# Direct drive servo motor

**Who it is for**
- Machine builders who fit it into index tables and robot joints. Their geared drives lose position through backlash and wear.
- We need a flanged direct drive servo motor with a built-in position sensor. The load bolts straight to it.

**Performance**
- 9.8 N m peak, 4 N m continuous, 270 rev/min, endless both ways.
- Carries 1,760 N along the axis and 20 N m of tilt.
- Position resolved to 5 arc seconds or finer.
- Turns freely by hand, without detents, when power is off.

**Fits into**
- Machine: through bore 110 H7, six M6 on a 136 mm circle.
- Load: 32 mm spigot up to 6.5 mm long, six M5 on a 50 mm circle. Output face 14 mm in front of the mounting face; nothing fixed may stand beyond it.
- An 8 mm air line passes through the centre.
- Separate drive: 165 V DC, 6 A per phase at most. Its position input splits each signal cycle into 4,096 counts.

**Limits**
- Flange up to 165 mm across, body behind it up to 140 mm, length up to 160 mm without cables.
- Mass up to 7.5 kg.
- Dry indoor use, IP40, rooms to 40 °C. The machine cools like an aluminium plate 300 mm square and 15 mm thick.
- Cables leave at the rear. A damaged cable can be changed without opening the motor.
- The drive must be able to stop before the windings are harmed.

**Volume, cost, maker**
- 400 a year; factory cost aim €1,100.
- Made by a precision machine shop with a press and a winding room.
- €30,000 for all new tooling. Two fitters, and no large assembly press.

## Design

## What the ratings ask for

1. **Signal cycles.** A turn is 1,296,000 arc seconds. At 4,096 counts a cycle, 5 arc seconds needs at least 64 cycles a turn. That calls for many fine teeth.
2. **Load on the output joint.** With the load hanging, the worst of six screws on a 25 mm radius sees 1,760 / 6 = 293 N, plus 20 / (3 × 0.025) = 267 N from tilt. That is 560 N, or 64 MPa in an M4, before preload.

## Torque inside 160 mm

3. **A toothed steel rotor, no magnets.** Magnets would give more torque per amp, but they cog by hand and add bought material and handling jigs to a €1,100 motor. Plain steel has no detent. The drive needs only one-way current in each phase.
4. **Two stators, one inside and one outside a thin rotor ring.** The ring is 70 mm outside, 58 mm inside, and the motor stacks are 48 mm long. Over both gaps, 9.8 N m needs a mean shear of 16 kPa. An outer stator alone on that rotor would need 81 mm of stack for the same shear, and the motor would grow from 145 to 178 mm, beyond the limit. A 125 mm drum, the widest that clears the M6 heads, would take an 80 mm rotor, but that still needs 62 mm of stack and 159 mm in all: heavier, and with 1 mm to spare.
5. **100 teeth, twelve poles of seven teeth.** Poles stand 30 / 3.6 = 8⅓ tooth pitches apart, so each is a third of a pitch behind its neighbour and three phases follow. At 4.5 rev/s each phase runs at 450 Hz, so the steel is 0.5 mm M400-50A sheet.
6. **Air gaps of 0.15 mm.** Facing coils have 70 and 40 turns; at 6 A that is 660 ampere-turns over 0.30 mm of air, enough for 2.8 T. The teeth saturate first, as they should. With gaps twice as wide the ceiling is 1.4 T. The price is grinding the teeth in the bonded stacks.

## Keeping 0.15 mm open

7. **One crossed roller bearing, 60 × 90 × 13.** Two 60 × 78 × 10 ball bearings would take 20 mm and need their preload set by the fitters. This one comes preloaded. Its static equivalent load is 2 × 20 / 0.074 + 0.44 × 1,760 = 1.3 kN, against a static rating of about 24 kN. The rotor hangs from it, though: its far end is 86 mm from the rollers, so 0.1 mrad of tilt moves it 0.009 mm.
8. **Housing seats cut in one chucking.** Stator bore, bearing seat and shoulder then share one axis. The 6061 housing is turned from thick tube; casting tools would take money that the lamination dies need.
9. **Outer stator shrunk in.** The seat is 0.10 to 0.144 mm small. Heating the housing by 100 K opens it 0.24 mm, so no press is needed. At 50 K above assembly temperature it loses 0.06 mm, and at least 0.04 mm is left. On a rigid stack that puts 27 MPa in the 6.5 mm wall, or 3.4 MPa on the seat; at a friction of 0.15 it holds nearly 400 N m. A set screw in a notch clocks the stack.
10. **The warm motor is the weak spot.** The steel end ring's spigot has only 0.018 to 0.062 mm of grip, which heat can use up, and the bearing's seat has none. The rotor may then stand 0.04 mm off centre, by estimate 0.09 mm at worst. This stays open: the magnetic pull at that offset must be worked out before the hot test, and if teeth can touch, the bearing seat needs a steel liner and the spigot more grip.

## Heat from the inner coils

11. **Copper loss.** One phase has four outer and four inner coils in series, about 58 m of 0.5 mm wire, or 5.2 Ω with leads. At 2.7 A for a third of the time, three phases lose 38 W cold and about 50 W hot.
12. **Aluminium centre post.** About a third of that heat arises in the inner stator, which can shed it only through its post and the air gaps. I estimate 102 °C in the inner coils at 2 rev/s in a 40 °C room; at a standstill one phase takes all the heat and runs hotter. PET insulation allows 130 °C; a thermistor on three inner coils trips the drive at 120 °C.
13. **Insulation.** Slot liners stand 2.5 mm out of the motor stacks for creepage. Separators part the phases in each motor slot and wedges keep wire off the rotor.

## A position sensor without a new die

14. **A short resolver on the same teeth.** An encoder with a hollow shaft is a costly bought part. Eight outer and eight rotor sheets make a 4 mm resolver from dies we already need. It gives 100 cycles a turn, or 3.2 arc seconds a count.
15. **Keeping motor flux out.** The rotor rings are parted by 14 mm of non-magnetic stainless steel, and a steel shield lies between the stators. Slots in the end ring let the resolver be zeroed from behind.

## Rotor and output

16. **Dowels drive, screws clamp.** Two dowels on a 32 mm radius take 9.8 / 0.064 = 153 N each. Ten M2.5 tie screws lie in the flux, so PTFE sleeves and mica washers leave each touching the hub alone; bare, they would form a shorted cage.
17. **Output ring, C45.** It clamps the bearing's inner ring to the hub. Its face stands 2 mm above the bearing clamp, the highest fixed part.
18. **Centre and flange.** The post's 10 mm bore takes the air line. The 150 mm flange surrounds the M6 circle. The taper beneath is 125 mm at its widest, which leaves a 10 mm screw head 0.5 mm; there is no room for a washer.

## Cables that can be changed

19. **A junction box behind the drum's outline.** Motor and resolver leads meet their cables in three keyed plugs, with a rib between the two kinds of lead. One bar clamps both cables. The outer stator's leads pass the resolver in a groove in the housing wall.

## Making

- **Laminations:** stamped; 304 a motor, 121,600 a year, justify dies. Outer stator and resolver share one, so three sheet shapes do.
- **Housing, end ring, post, hub, output ring, bearing clamp, resolver spacer:** turned and drilled, with slots and grooves milled. Critical seats on end ring and hub are ground.
- **Rotor spacer and rotor end ring:** turned from stainless tube and ground with the rotor.
- **Tie screws:** headed and rolled, since no stock M2.5 is 75 mm long.
- **Junction box and cable clamp:** milled, with simple drill jigs as their only tooling.
- **Shield, dust cover, lid, end insulators, nameplate:** laser cut; only the lid is folded and the nameplate rolled.
- **Wedges and separators:** die cut film. Slot liners are cut and folded.
- **Bought:** bearing, wire, thermistor, cables, sleeving, bushes, grommets, plugs, washers, dowels and all other screws.

## Assembly and service

1. Bond, line, wind and varnish the three stators.
2. Warm the housing to 120 °C and drop in the outer stator.
3. Fit post and inner stator to the end ring and grind the inner teeth true to its spigot. Then add resolver, spacer and shield.
4. Hold this group 30 mm short of the housing, pass the outer leads through their duct, and close. Without the rotor, the stators pass with 6 mm a side.
5. Dowel, tie and grind the rotor; add bearing and output ring.
6. Lower the rotor on an arbor guided by the post's bore, then fit the bearing clamp.
7. Zero and lock the resolver. Fit dust cover, box, cables and lid.

To change a cable, take off the lid, part the plugs and draw them aside, take off the clamp bar and, on the power cable, undo the earth and screen lugs.

## Check against the brief

| Target | Verdict |
|---|---|
| 9.8 N m peak | To be tested; estimate 9.7 to 11.2 N m, so no sure margin; unless a closer sum clears 9.8, the 48 mm stacks must grow |
| 4 N m continuous | To be tested; estimate 102 °C at the inner coils; standstill must be worked out first |
| 270 rev/min | To be tested; only about 3 N m expected there, before losses; the buyer has yet to say if 4 N m is needed there, which would take fewer turns and cost peak torque |
| Endless both ways | Met: no stops, and all coils stand still |
| 1,760 N, 20 N m tilt | Strength not shown: 64 MPa in the output screws leaves out preload; set their class and torque and work it out; bearing life and tilt stiffness to be tested |
| 5 arc seconds | Met: 3.2 per count |
| Free by hand | No detents: met, without magnets; drag of seals and bearing preload to be tested |
| Machine and load interfaces | Met: 110 h7 pilot, M6 on 136 mm; 32 H7 bore, 7.5 mm free, M5 on 50 mm; face at 14 mm |
| 8 mm air line | Met: 10 mm bore |
| Flange 165, body 140, length 160 mm | Met: 150, 125, 145 mm |
| 7.5 kg | 6.5 kg by estimate; to be weighed |
| IP40 | To be tested; running gaps are 0.5 mm |
| Cables to the rear, changeable | Met: plugs, clamp and lugs lie under the rear lid |
| Winding protection | Trip at 120 °C; to be tested; at 6 A hot copper gains about 6 K/s, so the drive's overload trip must be set to act sooner |
| No large press | Met: stator and end ring go into a warmed housing |
| Two fitters, 400 a year | Not shown; hours per motor to be worked out |
| €1,100, €30,000 tooling | Not costed; parts, labour and all tooling to be priced before release; shared die, turned housing and home-made resolver serve both |

design.py (build123d, millimetres) builds the pieces and their assembly, and ends with product, the parts list, where each made piece names the folder of its shop programs. Its other words: bodies: what moves as one, the first standing still; joins: how the copies of a body hold; joints: a tree, each at 0 in the pose drawn; order: each copy with the way it comes from, and how far; show: about six seconds of the product at work; stands: false if it is held, hung or bolted down; mounted: what a wall, door or bench holds; part_of: the larger machine; carries: the load of its use; yearly: how many are made in a year; spec: the ratings, loads, sizes and flows of such a product; drives: what moves each axis; tools: tool points with their payload; harnesses: wires and cables with their ends, holds and runs, cut to length; tolerances: datums, sizes and fits that matter, by piece. Part 1 of 2:

FILE: design.py
"""Flanged direct drive servo motor: a toothed rotor ring between two wound stators, on one crossed roller bearing, with a built-in resolver."""

import math

from build123d import *


# Heights (_Z) count from the back of the end ring; angles count from +x, and the box lies at FRONT.
FRONT = 270
EDGE, FINE_EDGE = 0.5, 0.3  # broken edges and lead-ins
SLIP = 0.02  # play of a located spigot
BOND = 0.03  # play of a bonded seat
# The housing is warmed to take the outer stator and the end ring, and shrinks onto them. The preloaded bearing is only clamped, in a seat without grip.
# 50 K warmer the housing loses 0.06 of each grip; the rotor can then stand 0.04 off the inner stator, 0.09 with every limit against it.
SHRINK, RING_GRIP = 0.1, 0.04
GRIP_BAND = 0.022  # IT6, all on the tight side of the drawn size: the stator's seat and rim, and the end ring's spigot
CLAMP_GAP = 0.5  # under each clamp ring, as the bearing's catalogue asks: its rings may be 0.1 narrow
RELIEF_W, RELIEF_DEEP = 2, 0.3  # groove at a seat's shoulder

# Screws, by thread size
PITCH = {2.5: 0.45, 3: 0.5, 4: 0.7, 5: 0.8}
CLEAR = {2.5: 2.9, 3: 3.4, 4: 4.5, 6: 6.6}
CAP_HEAD = {2.5: (4.5, 2), 3: (5.5, 2.5), 4: (7, 3)}  # diameter, key
POINT_SHARE, HEAD_EDGE_SHARE, SOCKET_SHARE = 0.12, 0.1, 0.55  # of the thread size
HEAD_BORE = {2.5: 5.2, 3: 6.2, 4: 7.5}
DOWEL_D, DOWEL_L, DOWEL_OUT = 3, 10, 4
DOWEL_TIGHT, DOWEL_SLIP, DOWEL_DEEP = 2.98, 3.02, 5
DOWEL_DRILL, DOWEL_CHIP_ROOM = 2.8, 1.5

# Housing
DRUM_D = 115
FLANGE_D, FLANGE_T, FLANGE_Z = 150, 10, 103
TAPER_D, TAPER_H = 125, 11
MOUNT_R, MOUNT_COUNT, MOUNT_SINK_D = 68, 6, 7.4  # ISO 273 medium holes for M6, chamfered at both ends
SPIGOT_D, SPIGOT_Z = 110, 108  # h7 pilot for the host machine
COIL_ROOM_D, COIL_ROOM_Z = 95, 91
WAY_AT, WAY_W, WAY_R, WAY_Z = 255, 8, 55.5, 32  # groove in the wall that takes the outer stator's leads past shield and resolver
PLATE_L, PLATE_H, PLATE_T, PLATE_CLIP, PLATE_Z = 77, 15, 0.3, 2, 35
PLATE_SPAN = math.degrees(2 * PLATE_L / (DRUM_D + PLATE_T))

# Crossed roller bearing RB6013 and its clamp
BEARING_BORE, BEARING_D, BEARING_W, BEARING_Z = 60, 90, 13, 94
BEARING_TOP_Z = BEARING_Z + BEARING_W
RACE_D, ROLLER_DIAGONAL, RING_GAP, RACE_PLAY, SEAL_T, BEARING_EDGE = 74, 8, 3, 0.04, 1.2, 0.6
INNER_SHOULDER_D, OUTER_SHOULDER_D = 68, 82
CLAMP_D, CLAMP_BORE, CLAMP_T = 109, 71, 6.5
CLAMP_Z = SPIGOT_Z + CLAMP_GAP + CLAMP_T
CLAMP_SCREW_R, CLAMP_SCREW_COUNT, CLAMP_SINK, CLAMP_THREAD = 49.5, 8, 4, 10

# Magnetic circuit: 100 teeth over 12 poles set each pole a third of a pitch behind its neighbour
SHEET, MOTOR_SHEETS, RESOLVER_SHEETS = 0.5, 96, 8
MOTOR_Z, RESOLVER_Z = 35, 17
MOTOR_L, RESOLVER_L = MOTOR_SHEETS * SHEET, RESOLVER_SHEETS * SHEET  # stacks are made up to height within 0.25, so their counts vary
MOTOR_TOP_Z = MOTOR_Z + MOTOR_L
TEETH, POLES, POLE_TEETH, PHASES = 100, 12, 7, 3
TOOTH_ANGLE, POLE_ANGLE = 360 / TEETH, 360 / POLES
STATOR_D, ROTOR_D, ROTOR_BORE, POST_D, AIR_GAP = 102, 70, 58, 20, 0.15
OUTER_BORE, INNER_D = ROTOR_D + 2 * AIR_GAP, ROTOR_BORE - 2 * AIR_GAP
LAMINATION_D = STATOR_D - 2 * SLIP  # the resolver turns in the rear of the bore, which narrows to the stator's seat
STATOR_SEAT_D, SEAT_LEAD = LAMINATION_D - SHRINK, 2
OUTER_GROOVE_D, INNER_GROOVE_D = 1.4, 1.15  # round gaps between the teeth
SLOT_CORNER = 0.8
OUTER_SLOT = dict(neck=9, shoe=37, yoke=44.5, mouth=4.2)  # width of a pole, the slot's two ends from the axis, its opening
INNER_SLOT = dict(neck=6, shoe=27, yoke=16, mouth=3.4)
NOTCH_W, NOTCH_R, NOTCH_COUNT, NOTCH_AT = 4.1, 49.5, 3, 60  # a set screw in one of these clocks the outer stator and keys it
KEY_W, KEY_R, KEYWAY_W, KEYWAY_R = 4.95, 8.5, 5, 8.2  # the inner laminations' nose and its way in the post
PUNCH_CORNER = 0.3
SET_SCREW_D, SET_SCREW_L, SET_SCREW_Z = 4, 6, MOTOR_Z + MOTOR_L / 2

# Insulation and windings
LINER_T, STRIP_T = 0.25, 0.5  # film of the slot liners, and of the wedges and phase separators
INSULATOR_T, RESOLVER_INSULATOR_T = 2, 0.5
LINER_OUT = 2.5  # the motor's liners stand so far out of the stack: the creepage from wire to steel
LINER_L, RESOLVER_LINER_L = MOTOR_L + 2 * LINER_OUT, RESOLVER_L + 2 * RESOLVER_INSULATOR_T
OUTER_WEDGE_W, INNER_WEDGE_W = 9, 6
OUTER_INSULATOR, INNER_INSULATOR, RESOLVER_INSULATOR = (94, 71.4), (56.8, 26), (91.6, 72)  # diameter and bore
OUTER_COIL = ((37.7, 4), (43.4, 4))  # each end: distance from the axis, depth of the winding; 2.6 stays free for the needle
INNER_COIL = ((17, 0.5), (25.5, 2.8))  # flyer wound from outside; 1.5 stays free for wire and separator
RESOLVER_COIL = ((37.9, 1.5), (43.6, 1.5))
MOTOR_LINK_D, RESOLVER_LINK_D, LINK_DROP, LINK_SPAN = 0.8, 0.4, 0.6, 3  # sleeved wire from coil to coil of one phase
JOINT_D, JOINT_L, OUTER_JOINT_L = 4.4, 3, 6  # sleeve over the joints between winding and leads; the outer one points at the wall's groove
OUTER_LEAD, INNER_LEAD, RESOLVER_LEAD = (40, WAY_AT), (24, 255), (40.5, 293)  # radius, angle
PTC_D, PTC_L, PTC_WIRE_D, PTC_R, PTC_AT = 3, 2.5, 1, 20, 210  # thermistor beads on three neighbouring inner coils, one of each phase
BUSH_BORE, BUSH_D, BUSH_L, BUSH_FLANGE_D, BUSH_FLANGE_T = 5.2, 7.7, 7, 9.4, 1  # snap bushing SB-8
BARB_D, BARB_Z, BARB_L, BARB_SPAN = 8.6, 3.2, 3, 50
BUSH_HOLE, BUSH_PANEL, BARB_ROOM_D = 7.8, 3, 9  # the end ring is counterbored to the bushing's panel thickness

# Rotor
# The tie screws lie in the poles' flux. Sleeves and mica washers leave each in contact with the hub alone, so that they close no turn round it.
TIE_R, TIE_COUNT, TIE_HOLE, TIE_THREAD = 32, 10, 3.2, 7  # the screws only clamp, with 0.4 of play round their sleeves
TIE_D, TIE_L, TIE_ROLLED = 2.5, 75, 8  # longer than any stock M2.5
SLEEVE_D, SLEEVE_L = 2.8, 68.4
TIE_WASHER_D, TIE_WASHER_BORE, TIE_WASHER_T, MICA_T = 5, 2.7, 0.5, 0.3  # DIN 433, on a mica washer of its size
TIE_RING_T, NOSE, NOSE_L = 2.5, 0.5, 1.2  # the rotor's end ring, and its two cones that lead it between the stators
TIE_RING_Z = RESOLVER_Z - TIE_RING_T
TIE_HEAD_Z = TIE_RING_Z - MICA_T - TIE_WASHER_T
ROTOR_PIN_COUNT, ROTOR_PIN_L = 2, 24  # dowels in the hub, and through the rotor's spacer, centre the rings and line up their teeth
ROTOR_PIN_AT = 180 / TIE_COUNT
SPACER_PIN_HOLE = DOWEL_D + BOND  # the spacer's dowels are bonded: stainless pressed into stainless seizes
PIN_TRAVEL = 0.3  # each second dowel lies in a radial slot of the sheets: close across, for the torque, and free along, for the dowels' distance
HUB_BORE, HUB_Z, HUB_SEAT_D, LIP = 25, 104, 59.99, 1  # seat h5
OUTPUT_D, OUTPUT_BORE, OUTPUT_Z = 70, 32, 117  # pilot bore H7, for a spigot up to 6.5 long
OUTPUT_R, OUTPUT_COUNT, OUTPUT_SINK = 25, 6, 6.5  # six M5, 12 deep, for the load, six M4 between them
OUTPUT_SCREW_AT = 180 / OUTPUT_COUNT
HUB_THREAD, HUB_DOWEL = 7, (19.5, 15)

# End ring, centre post and resolver mount
RING_D, RING_T = 116, 10
RING_SCREW_R, RING_SCREW_COUNT, RING_SINK, RING_THREAD = 54, 12, 3.5, 7
RING_DOWEL = (RING_SCREW_R, 105)
RIM_D, RIM_BORE, RIM_EDGE = STATOR_D + RING_GRIP, 91, 1  # ground spigot; its inner chamfer clears the end insulator
DUCT_D, DUCT_R, DUCT_SLANT, DUCT_DEEP = 6, 41, 45, 19  # from the box to the housing's groove, inside the steel and under the resolver's room
POST_BORE, POST_Z, POST_NECK_D, POST_SHOULDER_D = 10, 106, 19.8, 25  # aluminium, to lead the inner stator's heat away; bore H7 in its upper half
FOOT_D, FOOT_Z, FOOT_SCREW_R, FOOT_SCREW_COUNT, FOOT_SCREW_AT, FOOT_SINK = 40, 18, 15, 4, 45, 5.5
FOOT_DOWEL = (16.5, 0)  # in line with the keyway: it sets the inner teeth to the outer
COVER_D, COVER_T, COVER_BORE, COVER_SCREW_R, COVER_SCREW_COUNT, COVER_SCREW_AT = 31, 1, POST_BORE + 0.4, 7.5, 3, 60
PAN_THREAD = 6
LOCK_D, LOCK_R, LOCK_COUNT, LOCK_AT, LOCK_SINK, LOCK_TRAVEL = 2.5, 48, 3, 90, 6, 1.6  # slots for zeroing the resolver
LOCK_GAP = 4  # each slot opens into the counterbore beside it, so that no sharp fin stands between them
SPACER_D, SPACER_T = 101.5, 2.5
SHIELD_BORE, SHIELD_T = 72, 2.5
SPACER_Z = RESOLVER_Z + RESOLVER_L
SHIELD_Z = SPACER_Z + SPACER_T
ROTOR_SPACER_L = MOTOR_Z - SPACER_Z

# Junction box
BOX_W, BOX_H, BOX_FRONT_Y = 58, 25, -50
BOX_FRONT_W, BOX_FACET_Y = 39, -44
BOX_BACK_Y, BOX_BACK_EDGE = -8, 0.8
ROOM_W, ROOM_H, ROOM_FRONT_Y, ROOM_CORNER = 42, 13.5, -47, 3.5
CLAMP_ROOM_H = 12  # milled from the lid's side, it breaks into the bays
RIB_X, RIB_T = 8, 2.5  # wall between the motor's leads and the resolver's
BAYS = [(-ROOM_W / 2, RIB_X), (RIB_X + RIB_T, ROOM_W / 2)]
BOX_SCREWS, BOX_SINK = [(-25, -26), (25, -26)], 10
BOX_DOWELS = [(-25, -14), (25, -14)]
LID_T, LID_BEND, LID_GAP, LID_LEG = 1, 1, 0.3, 23.5
LID_Z, LID_FOLD_Y = -BOX_H - LID_T, BOX_BACK_Y + LID_GAP - LID_BEND
LID_SCREWS = [(-26, -42), (26, -42), (-26, -15.5), (26, -15.5)]
CABLE_X, CABLE_Y = 16.5, -36
POWER_D, SIGNAL_D = 12, 7.5
POWER_BORE, SIGNAL_BORE = 8.5, 4.5
POWER_CORE_D, SIGNAL_CORE_D = 8.4, 4.4  # the screened cable inside each sheath
POWER_BEND = (85, 9)  # radius and angle from the grommet to the cut end, + toward +x
SIGNAL_BEND = (-40, -13)  # no tighter than screened cable may bend
CABLE_SQUEEZE = 0.2  # share of a sheath's wall, with the clamp bar down on its saddle
CABLE_SEATS = [(-CABLE_X, POWER_CORE_D + (1 - CABLE_SQUEEZE) * (POWER_D - POWER_BORE)),
               (CABLE_X, SIGNAL_CORE_D + (1 - CABLE_SQUEEZE) * (SIGNAL_D - SIGNAL_BORE))]
POWER_GROMMET, SIGNAL_GROMMET = 12, 7  # bores; they guard the lid's edge and are no water seals
GROMMETS = [(-CABLE_X, POWER_GROMMET), (CABLE_X, SIGNAL_GROMMET)]
GROMMET_WALL, GROMMET_LIP, GROMMET_ROOM, GROMMET_EDGE = 1, 1, 0.25, 0.7
BAR_SCREW_X, BAR_Z = (-4.5, 7.5), -17.5
BAR_L, BAR_H, BAR_BACK_Y, BAR_THREAD = 39, 7, -25, 7
EARTH, SCREEN, LUG_T = (-17.5, -13.5), (3.5, -31.5), 0.8  # screws for the earth core and for the power cable's screen
WASHER_D, WASHER_BORE, WASHER_T = 6, 3.2, 0.4  # DIN 6798 A, on each lug

SHEATH_TOP_Z, SHEATH_BEND_Z = BAR_Z + BAR_H / 2 + 1, LID_Z - GROMMET_LIP
LIFT = (POWER_BEND[0] + POWER_D / 2) * math.sin(math.radians(POWER_BEND[1])) - SHEATH_BEND_Z  # the thick cable's cut end is the lowest point


def polar(radius, angle):
    return radius * math.cos(math.radians(angle)), radius * math.sin(math.radians(angle))


def bolt_circle(radius, count, start=0):
    return [polar(radius, start + 360 * k / count) for k in range(count)]


MOUNT_HOLES = bolt_circle(MOUNT_R, MOUNT_COUNT, FRONT)
CLAMP_SCREWS = bolt_circle(CLAMP_SCREW_R, CLAMP_SCREW_COUNT)
RING_SCREWS = bolt_circle(RING_SCREW_R, RING_SCREW_COUNT)
FOOT_SCREWS = bolt_circle(FOOT_SCREW_R, FOOT_SCREW_COUNT, FOOT_SCREW_AT)
LOCK_SCREWS = bolt_circle(LOCK_R, LOCK_COUNT, LOCK_AT)
TIE_SCREWS = bolt_circle(TIE_R, TIE_COUNT)
ROTOR_PINS = bolt_circle(TIE_R, ROTOR_PIN_COUNT, ROTOR_PIN_AT)
HOLE_PIN, SLOT_PIN = ROTOR_PINS
LOAD_HOLES = bolt_circle(OUTPUT_R, OUTPUT_COUNT)
OUTPUT_SCREWS = bolt_circle(OUTPUT_R, OUTPUT_COUNT, OUTPUT_SCREW_AT)
COVER_SCREWS = bolt_circle(COVER_SCREW_R, COVER_SCREW_COUNT, COVER_SCREW_AT)
LEAD_HOLES = [polar(*lead) for lead in (INNER_LEAD, RESOLVER_LEAD)]


def chamfered(corners):
    """(diameter, z) points of a turned outline; a third number on a corner is its chamfer."""
    points = []
    for k, (d, z, *size) in enumerate(corners):
        if not size:
            points.append((d, z))
            continue
        for d1, z1, *_ in (corners[k - 1], corners[(k + 1) % len(corners)]):
            share = size[0] / math.hypot((d1 - d) / 2, z1 - z)
            points.append((d + (d1 - d) * share, z + (z1 - z) * share))
    return points


def half_section(*corners):
    with BuildSketch(Plane.XZ) as section:
        with BuildLine():
            Polyline(*[(d / 2, z) for d, z in chamfered(corners)], close=True)
        make_face()
    return section.sketch


def relief(d, z):
    """Section of a groove in the seat of diameter d, from z upward."""
    with BuildSketch(Plane.XZ) as section:
        with Locations((d / 2, z + RELIEF_W / 2)):
            Rectangle(2 * RELIEF_DEEP, RELIEF_W)
    return section.sketch


def above(points, z):
    """Places on a face that looks up."""
    return [Location((x, y, z)) for x, y in points]


def below(points, z):
    """Places on a face that looks down."""
    return [Location((x, y, z), (180, 0, 0)) for x, y in points]


def tap_drill_depth(size, thread):
    return thread + 2.5 * PITCH[size]


def tapped_holes(places, size, thread):
    with Locations(*places):
        Hole(size / 2, thread)
        Hole((size - PITCH[size]) / 2, tap_drill_depth(size, thread))


def dowel_holes(places, d=DOWEL_SLIP, depth=DOWEL_DEEP):
    with Locations(*places):
        Hole(d / 2, depth)
        Hole(DOWEL_DRILL / 2, depth + DOWEL_CHIP_ROOM)


def set_screw_place(radius):
    return Rot(0, 0, NOTCH_AT) * Location((radius, 0, SET_SCREW_Z), (0, 90, 0))


def make_housing():
    under = FLANGE_Z - FLANGE_T
    with BuildPart() as housing:
        revolve(half_section(
            (STATOR_D, RING_T, EDGE), (DRUM_D, RING_T, FINE_EDGE), (DRUM_D, under - TAPER_H), (TAPER_D, under),
            (FLANGE_D, under, EDGE), (FLANGE_D, FLANGE_Z, EDGE), (SPIGOT_D, FLANGE_Z), (SPIGOT_D, SPIGOT_Z, EDGE),
            (BEARING_D, SPIGOT_Z, EDGE), (BEARING_D, BEARING_Z), (OUTER_SHOULDER_D, BEARING_Z, FINE_EDGE), (OUTER_SHOULDER_D, COIL_ROOM_Z, EDGE),
            (COIL_ROOM_D, COIL_ROOM_Z), (COIL_ROOM_D, MOTOR_TOP_Z),
            (STATOR_SEAT_D, MOTOR_TOP_Z), (STATOR_SEAT_D, MOTOR_Z - EDGE), (STATOR_D, MOTOR_Z - SEAT_LEAD)), Axis.Z)
        revolve(relief(STATOR_D, MOTOR_TOP_Z - RELIEF_W), Axis.Z, mode=Mode.SUBTRACT)
        with BuildSketch(Plane.XY.offset(RING_T)):
            SlotCenterPoint(polar(STATOR_D / 2 - WAY_W / 2, WAY_AT), polar(WAY_R - WAY_W / 2, WAY_AT), WAY_W)
        extrude(amount=WAY_Z - RING_T, mode=Mode.SUBTRACT)
        with Locations(*above(MOUNT_HOLES, FLANGE_Z), *below(MOUNT_HOLES, under)):
            CounterSinkHole(CLEAR[6] / 2, MOUNT_SINK_D / 2, FLANGE_T, 90)
        tapped_holes(above(CLAMP_SCREWS, SPIGOT_Z), 4, CLAMP_THREAD)
        tapped_holes(below(RING_SCREWS, RING_T), 3, RING_THREAD)
        dowel_holes(below([polar(*RING_DOWEL)], RING_T))
        with Locations(set_screw_place(DRUM_D / 2)):
            Hole(SET_SCREW_D / 2, DRUM_D / 2 - NOTCH_R)
    return housing.part


def make_end_ring():
    with BuildPart() as ring:
        revolve(half_section(
            (POST_D, 0, EDGE), (RING_D, 0, FINE_EDGE), (RING_D, RING_T, FINE_EDGE), (RIM_D, RING_T), (RIM_D, RESOLVER_Z, EDGE),
            (RIM_BORE, RESOLVER_Z, RIM_EDGE), (RIM_BORE, RING_T), (POST_D, RING_T, EDGE)), Axis.Z)
        revolve(relief(RIM_D, RING_T), Axis.Z, mode=Mode.SUBTRACT)
        with Locations(*below(RING_SCREWS, 0)):
            CounterBoreHole(CLEAR[3] / 2, HEAD_BORE[3] / 2, RING_SINK)
        with Locations(*below(FOOT_SCREWS, 0)):
            CounterBoreHole(CLEAR[4] / 2, HEAD_BORE[4] / 2, FOOT_SINK)
        for width, depth in ((HEAD_BORE[LOCK_D], LOCK_SINK), (CLEAR[LOCK_D], RESOLVER_Z)):
            with BuildSketch():
                with PolarLocations(LOCK_R, LOCK_COUNT, LOCK_AT):
                    SlotCenterToCenter(LOCK_TRAVEL, width, rotation=90)
            extrude(amount=depth, mode=Mode.SUBTRACT)
        with BuildSketch():
            with PolarLocations((LOCK_R + RING_SCREW_R) / 2, LOCK_COUNT, LOCK_AT):
                Rectangle(RING_SCREW_R - LOCK_R, LOCK_GAP)
        extrude(amount=RING_SINK, mode=Mode.SUBTRACT)
        recesses = ring.faces().sort_by(Axis.Z)[0].inner_wires().sort_by(SortBy.LENGTH)[:-1]  # all but the post's bore
        chamfer(recesses.edges(), FINE_EDGE)
        with Locations(*above(LEAD_HOLES, RING_T)):
            CounterBoreHole(BUSH_HOLE / 2, BARB_ROOM_D / 2, RING_T - BUSH_PANEL)
        with Locations(Rot(0, 0, WAY_AT) * Location((DUCT_R, 0, 0), (0, 180 + DUCT_SLANT, 0))):
            Hole(DUCT_D / 2, DUCT_DEEP)
        with Locations(*BOX_SCREWS, EARTH, SCREEN):
            Hole(3 / 2)
        with Locations(polar(*RING_DOWEL), polar(*FOOT_DOWEL), *BOX_DOWELS):
            Hole(DOWEL_TIGHT / 2)
    return ring.part


def make_centre_post():
    seat, seat_end = POST_D - BOND, MOTOR_TOP_Z + 1
    with BuildPart() as post:
        revolve(half_section(
            (POST_BORE, 0, EDGE), (POST_D - SLIP, 0, EDGE), (POST_D - SLIP, RING_T), (FOOT_D, RING_T, EDGE), (FOOT_D, FOOT_Z, EDGE),
            (POST_SHOULDER_D, FOOT_Z), (POST_SHOULDER_D, MOTOR_Z, FINE_EDGE), (seat, MOTOR_Z), (seat, seat_end), (POST_NECK_D, seat_end + 1),
            (POST_NECK_D, POST_Z, FINE_EDGE), (POST_BORE, POST_Z, FINE_EDGE)), Axis.Z)
        revolve(relief(seat, MOTOR_Z), Axis.Z, mode=Mode.SUBTRACT)
        revolve(relief(POST_D - SLIP, RING_T - RELIEF_W), Axis.Z, mode=Mode.SUBTRACT)
        with BuildSketch(Plane.YZ.offset(KEYWAY_R)):
            SlotCenterPoint((0, (MOTOR_Z + POST_Z) / 2), (0, MOTOR_Z), KEYWAY_W)
        extrude(amount=POST_D / 2, mode=Mode.SUBTRACT)
        with Locations(*below(FOOT_SCREWS, RING_T)):
            Hole(4 / 2, FOOT_Z - RING_T)
        with Locations(*below([polar(*FOOT_DOWEL)], RING_T)):
            Hole(DOWEL_SLIP / 2, FOOT_Z - RING_T)
        tapped_holes(above(COVER_SCREWS, POST_Z), 2.5, PAN_THREAD)
    return post.part


def make_hub():
    with BuildPart() as hub:
        revolve(half_section(
            (ROTOR_BORE, MOTOR_TOP_Z, EDGE), (ROTOR_D, MOTOR_TOP_Z, EDGE), (ROTOR_D, BEARING_Z - LIP), (INNER_SHOULDER_D, BEARING_Z),
            (HUB_SEAT_D, BEARING_Z), (HUB_SEAT_D, HUB_Z, EDGE), (HUB_BORE, HUB_Z, EDGE), (HUB_BORE, COIL_ROOM_Z, EDGE), (ROTOR_BORE, COIL_ROOM_Z)), Axis.Z)
        revolve(relief(HUB_SEAT_D, BEARING_Z), Axis.Z, mode=Mode.SUBTRACT)
        tapped_holes(below(TIE_SCREWS, MOTOR_TOP_Z), TIE_D, TIE_THREAD)
        tapped_holes(above(OUTPUT_SCREWS, HUB_Z), 4, HUB_THREAD)
        dowel_holes(above([polar(*HUB_DOWEL)], HUB_Z) + below(ROTOR_PINS, MOTOR_TOP_Z), DOWEL_TIGHT, DOWEL_L - DOWEL_OUT + EDGE)
    return hub.part


def make_output_ring():
    foot = HUB_Z + CLAMP_GAP
    with BuildPart() as ring:
        revolve(half_section(
            (OUTPUT_BORE, foot, EDGE), (BEARING_BORE - SLIP, foot, FINE_EDGE), (BEARING_BORE - SLIP, BEARING_TOP_Z), (INNER_SHOULDER_D, BEARING_TOP_Z),
            (OUTPUT_D, BEARING_TOP_Z + LIP), (OUTPUT_D, OUTPUT_Z, EDGE), (OUTPUT_BORE, OUTPUT_Z, EDGE)), Axis.Z)
        with Locations(*above(OUTPUT_SCREWS, OUTPUT_Z)):
            CounterBoreHole(CLEAR[4] / 2, HEAD_BORE[4] / 2, OUTPUT_SINK)
        with Locations(*above(LOAD_HOLES, OUTPUT_Z)):
            Hole(5 / 2)
        with Locations(*above([polar(*HUB_DOWEL)], OUTPUT_Z)):
            Hole(DOWEL_SLIP / 2)
    return ring.part


def make_bearing_clamp():
    under = SPIGOT_Z + CLAMP_GAP
    with BuildPart() as clamp:
        revolve(half_section(
            (OUTER_SHOULDER_D, BEARING_TOP_Z), (BEARING_D - 2 * SLIP, BEARING_TOP_Z, FINE_EDGE), (BEARING_D - 2 * SLIP, under), (CLAMP_D, under, FINE_EDGE),
            (CLAMP_D, CLAMP_Z, EDGE), (CLAMP_BORE, CLAMP_Z, EDGE), (CLAMP_BORE, under, EDGE), (OUTER_SHOULDER_D, under)), Axis.Z)
        with Locations(*above(CLAMP_SCREWS, CLAMP_Z)):
            CounterBoreHole(CLEAR[4] / 2, HEAD_BORE[4] / 2, CLAMP_SINK)
    return clamp.part


def make_rotor_lamination():
    """The sheet of the motor's rotor ring and of the resolver's."""
    with BuildPart() as sheet:
        with BuildSketch():
            Circle(ROTOR_D / 2)
            Circle(ROTOR_BORE / 2, mode=Mode.SUBTRACT)
            for d, groove in ((ROTOR_D, OUTER_GROOVE_D), (ROTOR_BORE, INNER_GROOVE_D)):
                with PolarLocations(d / 2, TEETH, TOOTH_ANGLE / 2):
                    Circle(groove / 2, mode=Mode.SUBTRACT)
            with Locations(*TIE_SCREWS):
                Circle(TIE_HOLE / 2, mode=Mode.SUBTRACT)
            with Locations(HOLE_PIN):
                Circle(DOWEL_SLIP / 2, mode=Mode.SUBTRACT)
            with Locations(SLOT_PIN):
                SlotCenterToCenter(PIN_TRAVEL, DOWEL_SLIP, rotation=ROTOR_PIN_AT, mode=Mode.SUBTRACT)
        extrude(amount=SHEET)
    return sheet.part


def slot_half_width(slot, x, inset=0):
    """Half the width, at x, of the slot that lies along +x between two parallel-sided poles."""
    lean = math.radians(POLE_ANGLE / 2)
    return x * math.tan(lean) - (slot["neck"] / 2 + inset) / math.cos(lean)


def slot_corners(slot, inset=0):
    near, far = min(slot["shoe"], slot["yoke"]) + inset, max(slot["shoe"], slot["yoke"]) - inset
    return [(x, side * slot_half_width(slot, x, inset)) for x, side in ((near, -1), (far, -1), (far, 1), (near, 1))]


def slot_outline(slot, inset=0):
    with BuildSketch() as outline:
        Polygon(*slot_corners(slot, inset), align=None)
        fillet(outline.vertices(), SLOT_CORNER - inset)
    return outline.sketch


def pole_grooves(d):
    """Centres of the gaps between the teeth of all poles."""
    return [polar(d / 2, pole * POLE_ANGLE + (k + 1 - POLE_TEETH / 2) * TOOTH_ANGLE) for pole in range(POLES) for k in range(POLE_TEETH - 1)]


def cut_slots(slot, gap_d):
    with PolarLocations(0, POLES, POLE_ANGLE / 2):
        add(slot_outline(slot), mode=Mode.SUBTRACT)
    with PolarLocations((slot["shoe"] + gap_d / 2) / 2, POLES, POLE_ANGLE / 2):
        Rectangle(abs(slot["shoe"] - gap_d / 2) + 1, slot["mouth"], mode=Mode.SUBTRACT)


def cut_poles(slot, gap_d, groove_d):
    cut_slots(slot, gap_d)
    with Locations(*pole_grooves(gap_d)):
        Circle(groove_d / 2, mode=Mode.SUBTRACT)


def make_outer_lamination():
    """The sheet of the outer stator and of the resolver."""
    with BuildPart() as sheet:
        with BuildSketch():
            Circle(LAMINATION_D / 2)
            Circle(OUTER_BORE / 2, mode=Mode.SUBTRACT)
            cut_poles(OUTER_SLOT, OUTER_BORE, OUTER_GROOVE_D)
            with Locations(*LOCK_SCREWS):
                Circle(CLEAR[LOCK_D] / 2, mode=Mode.SUBTRACT)
            with PolarLocations(NOTCH_R + NOTCH_W / 2, NOTCH_COUNT, NOTCH_AT):
                RectangleRounded(NOTCH_W, NOTCH_W, PUNCH_CORNER, mode=Mode.SUBTRACT)
        extrude(amount=SHEET)
    return sheet.part


def make_inner_lamination():
    with BuildPart() as sheet:
        with BuildSketch():
            Circle(INNER_D / 2)
            Circle(POST_D / 2, mode=Mode.SUBTRACT)
            with Locations((KEY_R + KEY_W / 2, 0)):
                RectangleRounded(KEY_W, KEY_W, PUNCH_CORNER)
            cut_poles(INNER_SLOT, INNER_D, INNER_GROOVE_D)
        extrude(amount=SHEET)
    return sheet.part


def slot_liner(slot, length):
    """It runs through both end insulators, and its lips cover the pole tips up to the slot's mouth."""
    with BuildPart() as liner:
        with BuildSketch():
            add(slot_outline(slot))
            add(slot_outline(slot, LINER_T), mode=Mode.SUBTRACT)
            with Locations((slot["shoe"], 0)):
                Rectangle(4 * LINER_T, slot["mouth"], mode=Mode.SUBTRACT)
        extrude(amount=length)
    return liner.part


def make_outer_liner():
    return slot_liner(OUTER_SLOT, LINER_L)


def make_inner_liner():
    return slot_liner(INNER_SLOT, LINER_L)


def make_resolver_liner():
    return slot_liner(OUTER_SLOT, RESOLVER_LINER_L)


def slot_levels(slot):
    """Distances from the axis of the liner's lips, the wedge's back and the liner's floor."""
    way = math.copysign(1, slot["yoke"] - slot["shoe"])
    return slot["shoe"] + way * LINER_T, slot["shoe"] + way * (LINER_T + STRIP_T), slot["yoke"] - way * LINER_T


def slot_strip(start, end, width):
    with BuildPart() as strip:
        with BuildSketch():
            with Locations(((start + end) / 2, 0)):
                Rectangle(abs(end - start), width)
        extrude(amount=LINER_L)
    return strip.part


def slot_wedge(slot, width):
    """It lies behind the liner's lips and shuts the slot toward the rotor."""
    lips, back, _ = slot_levels(slot)
    return slot_strip(lips, back, width)


def phase_separator(slot):
    """It stands between the two coils of a slot, from the floor to the wedge."""
    _, back, floor = slot_levels(slot)
    return slot_strip(back, floor, STRIP_T)


def make_outer_wedge():
    return slot_wedge(OUTER_SLOT, OUTER_WEDGE_W)


def make_inner_wedge():
    return slot_wedge(INNER_SLOT, INNER_WEDGE_W)


def make_outer_separator():
    return phase_separator(OUTER_SLOT)


def make_inner_separator():
    return phase_separator(INNER_SLOT)


def end_insulator(slot, gap_d, d, bore, thickness):
    """The poles' outline without their teeth."""
    with BuildPart() as insulator:
        with BuildSketch():
            Circle(d / 2)
            Circle(bore / 2, mode=Mode.SUBTRACT)
            cut_slots(slot, gap_d)
        extrude(amount=thickness)
    return insulator.part


def make_outer_insulator():
    return end_insulator(OUTER_SLOT, OUTER_BORE, *OUTER_INSULATOR, INSULATOR_T)


def make_inner_insulator():
    return end_insulator(INNER_SLOT, INNER_D, *INNER_INSULATOR, INSULATOR_T)


def make_resolver_insulator():
    return end_insulator(OUTER_SLOT, OUTER_BORE, *RESOLVER_INSULATOR, RESOLVER_INSULATOR_T)


def coil_end(coil, out):
    """Height of the coils' lower ends from the stack's underside, over liners that stand so far out."""
    return -out - max(depth for _, depth in coil)


def hanging_joint(coil, out, lead):
    return Plane((*polar(*lead), coil_end(coil, out)), z_dir=(0, 0, -1))


def lying_joint(coil, out, lead):
    radius, angle = lead
    z = coil_end(coil, out) - LINK_DROP + JOINT_D / 2 - MOTOR_LINK_D
    return Plane((*polar(radius - OUTER_JOINT_L / 2, angle), z), z_dir=(*polar(1, angle), 0))


# Where each joint sleeve starts, and its length
OUTER_JOINT = (lying_joint(OUTER_COIL, LINER_OUT, OUTER_LEAD), OUTER_JOINT_L)
INNER_JOINT = (hanging_joint(INNER_COIL, LINER_OUT, INNER_LEAD), JOINT_L)
RESOLVER_JOINT = (hanging_joint(RESOLVER_COIL, RESOLVER_INSULATOR_T, RESOLVER_LEAD), JOINT_L)


def winding(slot, length, out, coil, lead, link_d, joint):
    """Twelve coils. Every third belongs to one phase, whose wire runs from the joint sleeve through its four coils and back."""
    # The turns, the three separate phases and the sleeve are one solid
    # The first turns fold the liners' ends over the end insulators as a cuff; these ends are drawn straight
    wide, high, level = slot["neck"] + 2 * LINER_T, length + 2 * out, coil_end(coil, out) - LINK_DROP
    (link_r, lead_at), (joint_plane, joint_l) = lead, joint
    with BuildPart() as one:
        for x, depth in coil:
            with BuildSketch(Plane.YZ.offset(x)):
                with Locations((0, length / 2)):
                    RectangleRounded(wide + 2 * depth, high + 2 * depth, depth)
        loft(ruled=True)
        with BuildSketch(Plane.YZ):
            with Locations((0, length / 2)):
                Rectangle(wide, high)
        extrude(amount=STATOR_D / 2, mode=Mode.SUBTRACT)
    with BuildPart() as wound:
        with PolarLocations(0, POLES):
            add(one.part)
        with BuildSketch(joint_plane):
            Circle(JOINT_D / 2)
        extrude(amount=joint_l)
        for phase in range(PHASES):
            radius = link_r + (phase - 1) * 1.5 * link_d
            half, wire = math.degrees(LINK_SPAN / 2 / radius), math.degrees(link_d / radius)
            poles = sorted(lead_at + (k * POLE_ANGLE - lead_at) % 360 for k in range(phase, POLES, PHASES))
            for start, end in zip([lead_at, *poles], [*poles, lead_at + 360]):
                with BuildSketch(Plane.XZ.rotated((0, 0, start + half - wire))):
                    with Locations((radius, level)):
                        Rectangle(link_d, link_d)
                revolve(axis=Axis.Z, revolution_arc=end - start - 2 * (half - wire))
            with BuildSketch(Plane.XY.offset(level)):
                with Locations(*[polar(radius, at + side * half) for at in poles for side in (-1, 1)]):
                    Circle(0.4 * link_d)
            extrude(amount=-level - out - EDGE)
    return wound.part


def make_outer_winding():
    return winding(OUTER_SLOT, MOTOR_L, LINER_OUT, OUTER_COIL, OUTER_LEAD, MOTOR_LINK_D, OUTER_JOINT)


def make_inner_winding():
    return winding(INNER_SLOT, MOTOR_L, LINER_OUT, INNER_COIL, INNER_LEAD, MOTOR_LINK_D, INNER_JOINT)


def make_resolver_winding():
    return winding(OUTER_SLOT, RESOLVER_L, RESOLVER_INSULATOR_T, RESOLVER_COIL, RESOLVER_LEAD, RESOLVER_LINK_D, RESOLVER_JOINT)


def bead_seat():
    """The sloping lower end of the inner coil that lies along +x, where a thermistor bead sits."""
    (near, thin), (far, thick) = INNER_COIL
    slope = (thick - thin) / (far - near)
    return Plane((PTC_R, 0, -LINER_OUT - thin - slope * (PTC_R - near)), z_dir=(-slope, 0, -1))


def make_thermistor():
    """Three beads in series."""
    seat = bead_seat()
    middle = seat.offset(PTC_L / 2).origin
    with BuildPart() as bead:
        with BuildSketch(seat):
            Circle(PTC_D / 2)
        extrude(amount=PTC_L)
    with BuildPart() as triplet:
        with PolarLocations(0, PHASES, -POLE_ANGLE * (PHASES - 1), POLE_ANGLE * PHASES):
            add(bead.part)
        with BuildSketch(Plane.XZ.rotated((0, 0, -POLE_ANGLE * (PHASES - 1)))):
            with Locations((middle.X, middle.Z)):
                Circle(PTC_WIRE_D / 2)
        revolve(axis=Axis.Z, revolution_arc=POLE_ANGLE * (PHASES - 1))
    return triplet.part


def flat_ring(d, bore, thickness, *patterns):
    """A plain ring with patterns of holes, each (centres, diameter)."""
    with BuildPart() as ring:
        with BuildSketch():
            Circle(d / 2)
            Circle(bore / 2, mode=Mode.SUBTRACT)
        extrude(amount=thickness)
        for centres, hole in patterns:
            with Locations(*centres):
                Hole(hole / 2)
    return ring.part


def rotor_ring(section, *pin_holes):
    with BuildPart() as ring:
        revolve(section, Axis.Z)
        with Locations(*TIE_SCREWS):
            Hole(TIE_HOLE / 2)
        for pin, hole in zip(ROTOR_PINS, pin_holes):
            with Locations(pin):
                Hole(hole / 2)
    return ring.part


def make_rotor_end_ring():
    """It has no teeth and carries no torque, so its second dowel has a clearance hole."""
    return rotor_ring(half_section(
        (ROTOR_BORE + 2 * NOSE, 0), (ROTOR_D - 2 * NOSE, 0), (ROTOR_D, NOSE_L), (ROTOR_D, TIE_RING_T), (ROTOR_BORE, TIE_RING_T), (ROTOR_BORE, NOSE_L)),
        DOWEL_SLIP, TIE_HOLE)


def make_rotor_spacer():
    """Non-magnetic: it keeps the motor's flux out of the resolver's rotor ring. It is ground flush with both, so that no edge can catch."""
    return rotor_ring(half_section((ROTOR_BORE, 0), (ROTOR_D, 0), (ROTOR_D, ROTOR_SPACER_L), (ROTOR_BORE, ROTOR_SPACER_L)), SPACER_PIN_HOLE, SPACER_PIN_HOLE)


def make_tie_sleeve():
    return flat_ring(SLEEVE_D, TIE_D, SLEEVE_L)


def make_tie_washer():
    return flat_ring(TIE_WASHER_D, TIE_WASHER_BORE, TIE_WASHER_T)


def make_mica_washer():
    return flat_ring(TIE_WASHER_D, TIE_WASHER_BORE, MICA_T)


def make_resolver_spacer():
    with BuildPart() as spacer:
        revolve(half_section((RIM_BORE, 0, RIM_EDGE), (SPACER_D, 0), (SPACER_D, SPACER_T), (RIM_BORE, SPACER_T)), Axis.Z)
        with Locations(*LOCK_SCREWS):
            Hole(CLEAR[LOCK_D] / 2)
    return spacer.part


def make_shield():
    return flat_ring(SPACER_D, SHIELD_BORE, SHIELD_T, (LOCK_SCREWS, LOCK_D))


def make_dust_cover():
    return flat_ring(COVER_D, COVER_BORE, COVER_T, (COVER_SCREWS, CLEAR[2.5]))


def box_outline(back):
    with BuildSketch() as outline:
        right = [(BOX_FRONT_W / 2, BOX_FRONT_Y), (BOX_W / 2, BOX_FACET_Y), (BOX_W / 2, back)]
        Polygon(*right, *[(-x, y) for x, y in reversed(right)], align=None)
    return outline.sketch


def bar_screw_places(y):
    return [Location((x, y, BAR_Z), (-90, 0, 0)) for x in BAR_SCREW_X]


def grommet_d(bore):
    return bore + 2 * (GROMMET_WALL + GROMMET_LIP)


def make_junction_box():
    """Open toward the motor and at the back; the lower half of its front wall is the saddle of the cable clamp."""
    with BuildPart() as box:
        extrude(box_outline(BOX_BACK_Y), -BOX_H)
        chamfer(box.edges().group_by(Axis.Z)[0].sort_by(Axis.Y)[-1], BOX_BACK_EDGE)
        with BuildSketch():
            for left, right in BAYS:
                with Locations(((left + right) / 2, ROOM_FRONT_Y / 2)):
                    RectangleRounded(right - left, -ROOM_FRONT_Y, ROOM_CORNER)
        extrude(amount=-ROOM_H, mode=Mode.SUBTRACT)
        with BuildSketch(Plane.XY.offset(-BOX_H)):
            with Locations((0, CABLE_Y / 2)):
                RectangleRounded(ROOM_W, -CABLE_Y, ROOM_CORNER)
        extrude(amount=CLAMP_ROOM_H, mode=Mode.SUBTRACT)
        for (x, seat), (_, bore) in zip(CABLE_SEATS, GROMMETS):
            with Locations(*below([(x, CABLE_Y)], -BOX_H)):
                CounterBoreHole(seat / 2, grommet_d(bore) / 2 + GROMMET_ROOM, GROMMET_LIP + GROMMET_ROOM)
        with Locations(*bar_screw_places(CABLE_Y)):
            Hole(3 / 2, CABLE_Y - BOX_FRONT_Y)
            Hole(CLEAR[3] / 2, CABLE_Y - BOX_FRONT_Y - BAR_THREAD)
        with Locations(*below(BOX_SCREWS, -BOX_H)):
            CounterBoreHole(CLEAR[3] / 2, HEAD_BORE[3] / 2, BOX_SINK)
        tapped_holes(below(LID_SCREWS, -BOX_H), 2.5, PAN_THREAD)
        dowel_holes(above(BOX_DOWELS, 0))
    return box.part


def make_cable_clamp():
    with BuildPart() as bar:
        with BuildSketch(Plane.XY.offset(BAR_Z)):
            with Locations((0, (CABLE_Y + BAR_BACK_Y) / 2)):
                Rectangle(BAR_L, BAR_BACK_Y - CABLE_Y)
            for x, seat in CABLE_SEATS:
                with Locations((x, CABLE_Y)):
                    Circle(seat / 2, mode=Mode.SUBTRACT)
        extrude(amount=BAR_H / 2, both=True)
        with Locations(*bar_screw_places(BAR_BACK_Y)):
            Hole(CLEAR[3] / 2)
    return bar.part


def make_lid():
    """Covers the box's end and, folded up, its open back."""
    with BuildPart() as lid:
        with BuildSketch(Plane.XY.offset(-BOX_H)):
            add(box_outline(LID_FOLD_Y))
            with Locations(*LID_SCREWS):
                Circle(CLEAR[2.5] / 2, mode=Mode.SUBTRACT)
            for x, bore in GROMMETS:
                with Locations((x, CABLE_Y)):
                    Circle(bore / 2 + GROMMET_WALL, mode=Mode.SUBTRACT)
        extrude(amount=-LID_T)
        with BuildSketch(Plane.YZ):
            with Locations((LID_FOLD_Y, LID_BEND - BOX_H)):
                Circle(LID_BEND + LID_T)
                Circle(LID_BEND, mode=Mode.SUBTRACT)
                Rectangle(BOX_H, BOX_H, align=(Align.MIN, Align.MAX), mode=Mode.INTERSECT)
            with Locations((LID_FOLD_Y + LID_BEND, LID_BEND - BOX_H)):
                Rectangle(LID_T, LID_LEG, align=Align.MIN)
        extrude(amount=BOX_W / 2, both=True)
    return lid.part


def make_nameplate():
    with BuildPart() as plate:
        with BuildSketch(Plane.XZ.rotated((0, 0, FRONT - PLATE_SPAN / 2))):
            with Locations((DRUM_D / 2, 0)):
                Rectangle(PLATE_T, PLATE_H, align=Align.MIN)
        revolve(axis=Axis.Z, revolution_arc=PLATE_SPAN)
        chamfer(plate.edges().sort_by(SortBy.LENGTH)[:4], PLATE_CLIP)
    return plate.part


def make_bearing_inner_ring():
    # The rollers and their spacers are one ridge on this ring
    land, flank = RACE_D - RING_GAP, (ROLLER_DIAGONAL - RING_GAP) / 2
    mid, tip = BEARING_W / 2, ROLLER_DIAGONAL / 2
    with BuildPart() as ring:
        revolve(half_section(
            (BEARING_BORE, 0, BEARING_EDGE), (land, 0), (land, mid - flank), (RACE_D, mid - tip), (RACE_D + ROLLER_DIAGONAL, mid),
            (RACE_D, mid + tip), (land, mid + flank), (land, BEARING_W), (BEARING_BORE, BEARING_W, BEARING_EDGE)), Axis.Z)
    return ring.part


def make_bearing_outer_ring():
    """With its V raceway and both seals."""
    land, lip = RACE_D + RING_GAP + RACE_PLAY, RACE_D - RING_GAP + RACE_PLAY
    mid, flank, top = BEARING_W / 2, (ROLLER_DIAGONAL - RING_GAP) / 2, BEARING_W
    with BuildPart() as ring:
        revolve(half_section(
            (land, 0), (BEARING_D, 0, BEARING_EDGE), (BEARING_D, top, BEARING_EDGE), (land, top),
            (land, top - EDGE), (lip, top - EDGE), (lip, top - EDGE - SEAL_T), (land, top - EDGE - SEAL_T),
            (land, mid + flank), (RACE_D + ROLLER_DIAGONAL + RACE_PLAY, mid), (land, mid - flank),
            (land, EDGE + SEAL_T), (lip, EDGE + SEAL_T), (lip, EDGE), (land, EDGE)), Axis.Z)
    return ring.part


def make_cap_screw(size, length):
    head, key = CAP_HEAD[size]
    with BuildPart() as screw:
        revolve(half_section((0, -length), (size, -length, POINT_SHARE * size), (size, 0), (head, 0), (head, size, HEAD_EDGE_SHARE * size), (0, size)), Axis.Z)
        with BuildSketch(Plane.XY.offset(size)):
            RegularPolygon(key / 2, 6, major_radius=False)
        extrude(amount=-SOCKET_SHARE * size, mode=Mode.SUBTRACT)
    return screw.part


def make_tie_screw():
    return make_cap_screw(TIE_D, TIE_L)


def make_pan_screw(size=2.5, length=6, head=5, high=2.1):
    with BuildPart() as screw:
        revolve(half_section((0, -length), (size, -length, POINT_SHARE * size), (size, 0), (head, 0), (head, high), (0, high)), Axis.Z)
        fillet(screw.edges().filter_by(GeomType.CIRCLE).sort_by(Axis.Z)[-1], high / 2)
        with BuildSketch(Plane.XY.offset(high)):
            Rectangle(size, size / 4)
            Rectangle(size / 4, size)
        extrude(amount=-size / 2, mode=Mode.SUBTRACT)
    return screw.part


def make_set_screw(size=SET_SCREW_D, length=SET_SCREW_L, key=2):
    with BuildPart() as screw:
        revolve(half_section((0, -length), (size, -length, EDGE), (size, 0, FINE_EDGE), (0, 0)), Axis.Z)
        with BuildSketch():
            RegularPolygon(key / 2, 6, major_radius=False)
        extrude(amount=-SOCKET_SHARE * size, mode=Mode.SUBTRACT)
    return screw.part


def make_dowel(length=DOWEL_L):
    with BuildPart() as pin:
        revolve(half_section((0, 0), (DOWEL_D, 0, FINE_EDGE), (DOWEL_D, length, FINE_EDGE), (0, length)), Axis.Z)
    return pin.part


def make_earth_washer():
    return flat_ring(WASHER_D, WASHER_BORE, WASHER_T)  # its teeth are left off


def make_lead_bush():
    with BuildPart() as bush:
        revolve(half_section(
            (BUSH_BORE, -BUSH_FLANGE_T, EDGE), (BUSH_FLANGE_D, -BUSH_FLANGE_T), (BUSH_FLANGE_D, 0), (BUSH_D, 0),
            (BUSH_D, BUSH_L, FINE_EDGE), (BUSH_BORE, BUSH_L, FINE_EDGE)), Axis.Z)
        for angle in (0, 180):  # each barb stands on a sprung finger, whose slits are left off
            with BuildSketch(Plane.XZ.rotated((0, 0, angle))):
                Polygon((BUSH_D / 2, BARB_Z), (BARB_D / 2, BARB_Z), (BUSH_D / 2, BARB_Z + BARB_L), align=None)
            revolve(axis=Axis.Z, revolution_arc=BARB_SPAN)
    return bush.part


def make_grommet(bore):
    neck, lip, top = bore + 2 * GROMMET_WALL, grommet_d(bore), LID_T + GROMMET_LIP
    with BuildPart() as grommet:
        revolve(half_section(
            (bore, -GROMMET_LIP), (lip, -GROMMET_LIP, GROMMET_EDGE), (lip, 0), (neck, 0), (neck, LID_T), (lip, LID_T), (lip, top, GROMMET_EDGE), (bore, top)), Axis.Z)
    return grommet.part


def make_sheath(d, bore, bend):
    """The black outside of a cable, from behind the clamp to where it is cut off."""
    radius, angle = bend
    with BuildPart() as sheath:
        with BuildSketch(Plane.XY.offset(SHEATH_BEND_Z)):
            Circle(d / 2)
            Circle(bore / 2, mode=Mode.SUBTRACT)
        extrude(amount=SHEATH_TOP_Z - SHEATH_BEND_Z)
        revolve(sheath.faces().sort_by(Axis.Z)[0], Axis((radius, 0, SHEATH_BEND_Z), (0, -radius, 0)), abs(angle))
    return sheath.part


MOTOR = Location((0, 0, LIFT))


def level(z):
    return MOTOR * Location((0, 0, z))


def stacked(z, count):
    return [level(z + k * SHEET) for k in range(count)]


def slots(z):
    return [level(z) * Rot(0, 0, (k + 0.5) * POLE_ANGLE) for k in range(POLES)]


def stack_ends(z, length, thickness=INSULATOR_T):
    return [level(z - thickness), level(z + length)]


if __name__ == "__main__":
    outer_lamination, inner_lamination, rotor_lamination = make_outer_lamination(), make_inner_lamination(), make_rotor_lamination()
    outer_liner, inner_liner, resolver_liner = make_outer_liner(), make_inner_liner(), make_resolver_liner()
    outer_insulator, inner_insulator, resolver_insulator = make_outer_insulator(), make_inner_insulator(), make_resolver_insulator()
    outer_wedge, inner_wedge, outer_separator, inner_separator = make_outer_wedge(), make_inner_wedge(), make_outer_separator(), make_inner_separator()
    tie_sleeve, tie_washer, mica_washer = make_tie_sleeve(), make_tie_washer(), make_mica_washer()
    m4x12, m3x12, m3x20, m3x25 = make_cap_screw(4, 12), make_cap_screw(3, 12), make_cap_screw(3, 20), make_cap_screw(3, 25)
    tie_screw, pan_screw, dowel, lead_bush = make_tie_screw(), make_pan_screw(), make_dowel(), make_lead_bush()
    assembly = Compound(children=[
        MOTOR * make_housing(),  # Housing-1
        MOTOR * make_end_ring(),  # End ring-1
        MOTOR * make_centre_post(),  # Centre post-1
        level(PLATE_Z) * make_nameplate(),  # Nameplate-1
        *[place * outer_lamination for place in stacked(MOTOR_Z, MOTOR_SHEETS)],  # Outer lamination
        *[place * outer_liner for place in slots(MOTOR_Z - LINER_OUT)],  # Outer liner
        *[place * outer_separator for place in slots(MOTOR_Z - LINER_OUT)],  # Outer separator
        *[place * outer_wedge for place in slots(MOTOR_Z - LINER_OUT)],  # Outer wedge
        *[place * outer_insulator for place in stack_ends(MOTOR_Z, MOTOR_L)],  # Outer insulator
        level(MOTOR_Z) * make_outer_winding(),  # Outer winding-1

        MOTOR * set_screw_place(NOTCH_R + SET_SCREW_L) * make_set_screw(),  # Stator set screw-1
        *[place * inner_lamination for place in stacked(MOTOR_Z, MOTOR_SHEETS)],  # Inner lamination
        *[place * inner_liner for place in slots(MOTOR_Z - LINER_OUT)],  # Inner liner
        *[place * inner_separator for place in slots(MOTOR_Z - LINER_OUT)],  # Inner separator
        *[place * inner_wedge for place in slots(MOTOR_Z - LINER_OUT)],  # Inner wedge
        *[place * inner_insulator for place in stack_ends(MOTOR_Z, MOTOR_L)],  # Inner insulator
        level(MOTOR_Z) * make_inner_winding(),  # Inner winding-1
        level(MOTOR_Z) * Rot(0, 0, PTC_AT) * make_thermistor(),  # Thermistor-1
        *[place * outer_lamination for place in stacked(RESOLVER_Z, RESOLVER_SHEETS)],  # Outer lamination
        *[place * resolver_liner for place in slots(RESOLVER_Z - RESOLVER_INSULATOR_T)],  # Resolver liner
        *[place * resolver_insulator for place in stack_ends(RESOLVER_Z, RESOLVER_L, RESOLVER_INSULATOR_T)],  # Resolver insulator
        level(RESOLVER_Z) * make_resolver_winding(),  # Resolver winding-1
        level(SPACER_Z) * make_resolver_spacer(),  # Resolver spacer-1
        level(SHIELD_Z) * make_shield(),  # Shield-1
        *[MOTOR * place * make_cap_screw(LOCK_D, 20) for place in below(LOCK_SCREWS, LOCK_SINK)],  # Resolver screw
        MOTOR * make_hub(),  # Hub-1
        *[place * rotor_lamination for place in stacked(MOTOR_Z, MOTOR_SHEETS)],  # Rotor lamination
        level(SPACER_Z) * make_rotor_spacer(),  # Rotor spacer-1
        *[MOTOR * place * make_dowel(ROTOR_PIN_L) for place in below(ROTOR_PINS, MOTOR_Z + DOWEL_OUT)],  # Rotor dowel
        *[place * rotor_lamination for place in stacked(RESOLVER_Z, RESOLVER_SHEETS)],  # Rotor lamination
        level(TIE_RING_Z) * make_rotor_end_ring(),  # Rotor end ring-1
        *[MOTOR * place * tie_screw for place in below(TIE_SCREWS, TIE_HEAD_Z)],  # Tie screw
        *[MOTOR * place * tie_washer for place in above(TIE_SCREWS, TIE_HEAD_Z)],  # Tie washer
        *[MOTOR * place * mica_washer for place in above(TIE_SCREWS, TIE_RING_Z - MICA_T)],  # Mica washer
        *[MOTOR * place * tie_sleeve for place in above(TIE_SCREWS, TIE_RING_Z)],  # Tie sleeve
        level(BEARING_Z) * make_bearing_inner_ring(),  # Bearing inner ring-1
        level(BEARING_Z) * make_bearing_outer_ring(),  # Bearing outer ring-1
        MOTOR * make_output_ring(),  # Output ring-1
        *[MOTOR * place * m4x12 for place in above(OUTPUT_SCREWS, OUTPUT_Z - OUTPUT_SINK)],  # Output screw
        MOTOR * make_bearing_clamp(),  # Bearing clamp-1
        *[MOTOR * place * m4x12 for place in above(CLAMP_SCREWS, CLAMP_Z - CLAMP_SINK)],  # Bearing clamp screw
        level(POST_Z) * make_dust_cover(),  # Dust cover-1
        *[MOTOR * place * make_cap_screw(2.5, 6) for place in above(COVER_SCREWS, POST_Z + COVER_T)],  # Cover screw
        *[MOTOR * place * m4x12 for place in below(FOOT_SCREWS, FOOT_SINK)],  # Post screw
        *[MOTOR * place * m3x12 for place in below(RING_SCREWS, RING_SINK)],  # End ring screw
        *[MOTOR * place * dowel for place in below([polar(*RING_DOWEL), polar(*FOOT_DOWEL)], RING_T + DOWEL_OUT)],  # Dowel
        *[MOTOR * place * dowel for place in above(BOX_DOWELS, -DOWEL_OUT)],  # Dowel
        *[MOTOR * place * dowel for place in below([polar(*HUB_DOWEL)], HUB_Z + DOWEL_OUT)],  # Dowel
        *[MOTOR * place * dowel for place in above(ROTOR_PINS, MOTOR_TOP_Z - DOWEL_OUT)],  # Dowel
        *[MOTOR * place * lead_bush for place in above(LEAD_HOLES, 0)],  # Lead bush
        *[MOTOR * place * make_earth_washer() for place in below([EARTH, SCREEN], -LUG_T)],  # Earth washer
        *[MOTOR * place * make_cap_screw(3, 6) for place in below([EARTH, SCREEN], -LUG_T - WASHER_T)],  # Earth screw
        MOTOR * make_junction_box(),  # Junction box-1
        *[MOTOR * place * m3x20 for place in below(BOX_SCREWS, BOX_SINK - BOX_H)],  # Box screw
        MOTOR * make_cable_clamp(),  # Cable clamp-1
        *[MOTOR * place * m3x25 for place in bar_screw_places(BAR_BACK_Y)],  # Cable clamp screw
        MOTOR * Location((-CABLE_X, CABLE_Y)) * make_sheath(POWER_D, POWER_BORE, POWER_BEND),  # Power sheath-1
        MOTOR * Location((CABLE_X, CABLE_Y)) * make_sheath(SIGNAL_D, SIGNAL_BORE, SIGNAL_BEND),  # Signal sheath-1
        MOTOR * make_lid(),  # Lid-1
        MOTOR * Location((-CABLE_X, CABLE_Y, LID_Z)) * make_grommet(POWER_GROMMET),  # Power grommet-1
        MOTOR * Location((CABLE_X, CABLE_Y, LID_Z)) * make_grommet(SIGNAL_GROMMET),  # Signal grommet-1
        *[MOTOR * place * pan_screw for place in below(LID_SCREWS, LID_Z)],  # Lid screw
    ])


UP, DOWN, BACK, FORE, LEFT, RIGHT = [0, 0, 1], [0, 0, -1], [0, 1, 0], [0, -1, 0], [-1, 0, 0], [1, 0, 0]


def at(x, y, z):
    return [x, y, z + LIFT]


def copies(name, count, first=1):
    return [f"{name}-{k}" for k in range(first, first + count)]


def put(names, way, travel):
    return {"put": [names] if isinstance(names, str) else names, "from": way, "travel": travel}


def stack_steps(sheets):
    """The sheets are stacked on a mandrel whose keys lie in their grooves, and bonded there."""
    return [{"put": sheets[:1]}, *[put(sheet, UP, 10) for sheet in sheets[1:]]]


def stator_steps(sheets, liners, insulators, coils, *strips):
    return [*stack_steps(sheets), put(liners, UP, 60), put(insulators[0], DOWN, 10), put(insulators[1], UP, 10), {"put": [coils], "in_place": "wound"},
            *[put(names, UP, 65) for names in strips]]  # then varnished, baked and ground as one


def tie_screw_group(k):
    """The sleeve is shrunk onto the shank and keeps both washers captive."""
    return {"group": f"tie screw {k}", "steps": [{"put": [f"Tie screw-{k}"]}, *[put(f"{name}-{k}", UP, 80) for name in TIE_SET[1:]]]}


def bonded(*pile):
    return [[a, b, "glue"] for a, b in zip(pile, pile[1:])]


def stator_joins(sheets, liners, insulators, coils, *strips):
    """Bonding varnish between the sheets; dipping varnish on insulation and winding."""
    return [*bonded(insulators[0], *sheets, insulators[1]),
            *[join for liner in liners for join in bonded(insulators[0], liner, coils)],
            *[join for in_slot in zip(*strips, liners) for join in bonded(*in_slot)]]


def tie_thread(male, place, z, length):
    return {"male": male, "d": TIE_D, "pitch": PITCH[TIE_D], "from": [*place, z], "to": [*place, z + length]}


def made(folder, material, finish):
    return {"folder": folder, "material": material, "finish": finish}


def fit(d, z, size):
    return {"at": [d / 2, 0, z], "size": size}


OUTER_STACK, RESOLVER_STACK = copies("Outer lamination", MOTOR_SHEETS), copies("Outer lamination", RESOLVER_SHEETS, MOTOR_SHEETS + 1)
ROTOR_STACK, RESOLVER_RING = copies("Rotor lamination", MOTOR_SHEETS), copies("Rotor lamination", RESOLVER_SHEETS, MOTOR_SHEETS + 1)
INNER_STACK = copies("Inner lamination", MOTOR_SHEETS)
OUTER_STATOR = (OUTER_STACK, copies("Outer liner", POLES), copies("Outer insulator", 2), "Outer winding-1", copies("Outer separator", POLES), copies("Outer wedge", POLES))
INNER_STATOR = (INNER_STACK, copies("Inner liner", POLES), copies("Inner insulator", 2), "Inner winding-1", copies("Inner separator", POLES), copies("Inner wedge", POLES))
RESOLVER = (RESOLVER_STACK, copies("Resolver liner", POLES), copies("Resolver insulator", 2), "Resolver winding-1")
TIE_SET = ["Tie screw", "Tie washer", "Mica washer", "Tie sleeve"]
FRAME_PINS, BOX_PINS, OUTPUT_PIN, STACK_PINS = copies("Dowel", 2), copies("Dowel", 2, 3), "Dowel-5", copies("Dowel", ROTOR_PIN_COUNT, 6)
SPACER_PINS, BUSHES = copies("Rotor dowel", ROTOR_PIN_COUNT), copies("Lead bush", len(LEAD_HOLES))
BEARING = "crossed roller bearing RB6013 UU CC0, 60 x 90 x 13, sealed and preloaded"
OVER_RELIEF = round(RELIEF_W / SHEET)  # sheets that lie over a seat's groove
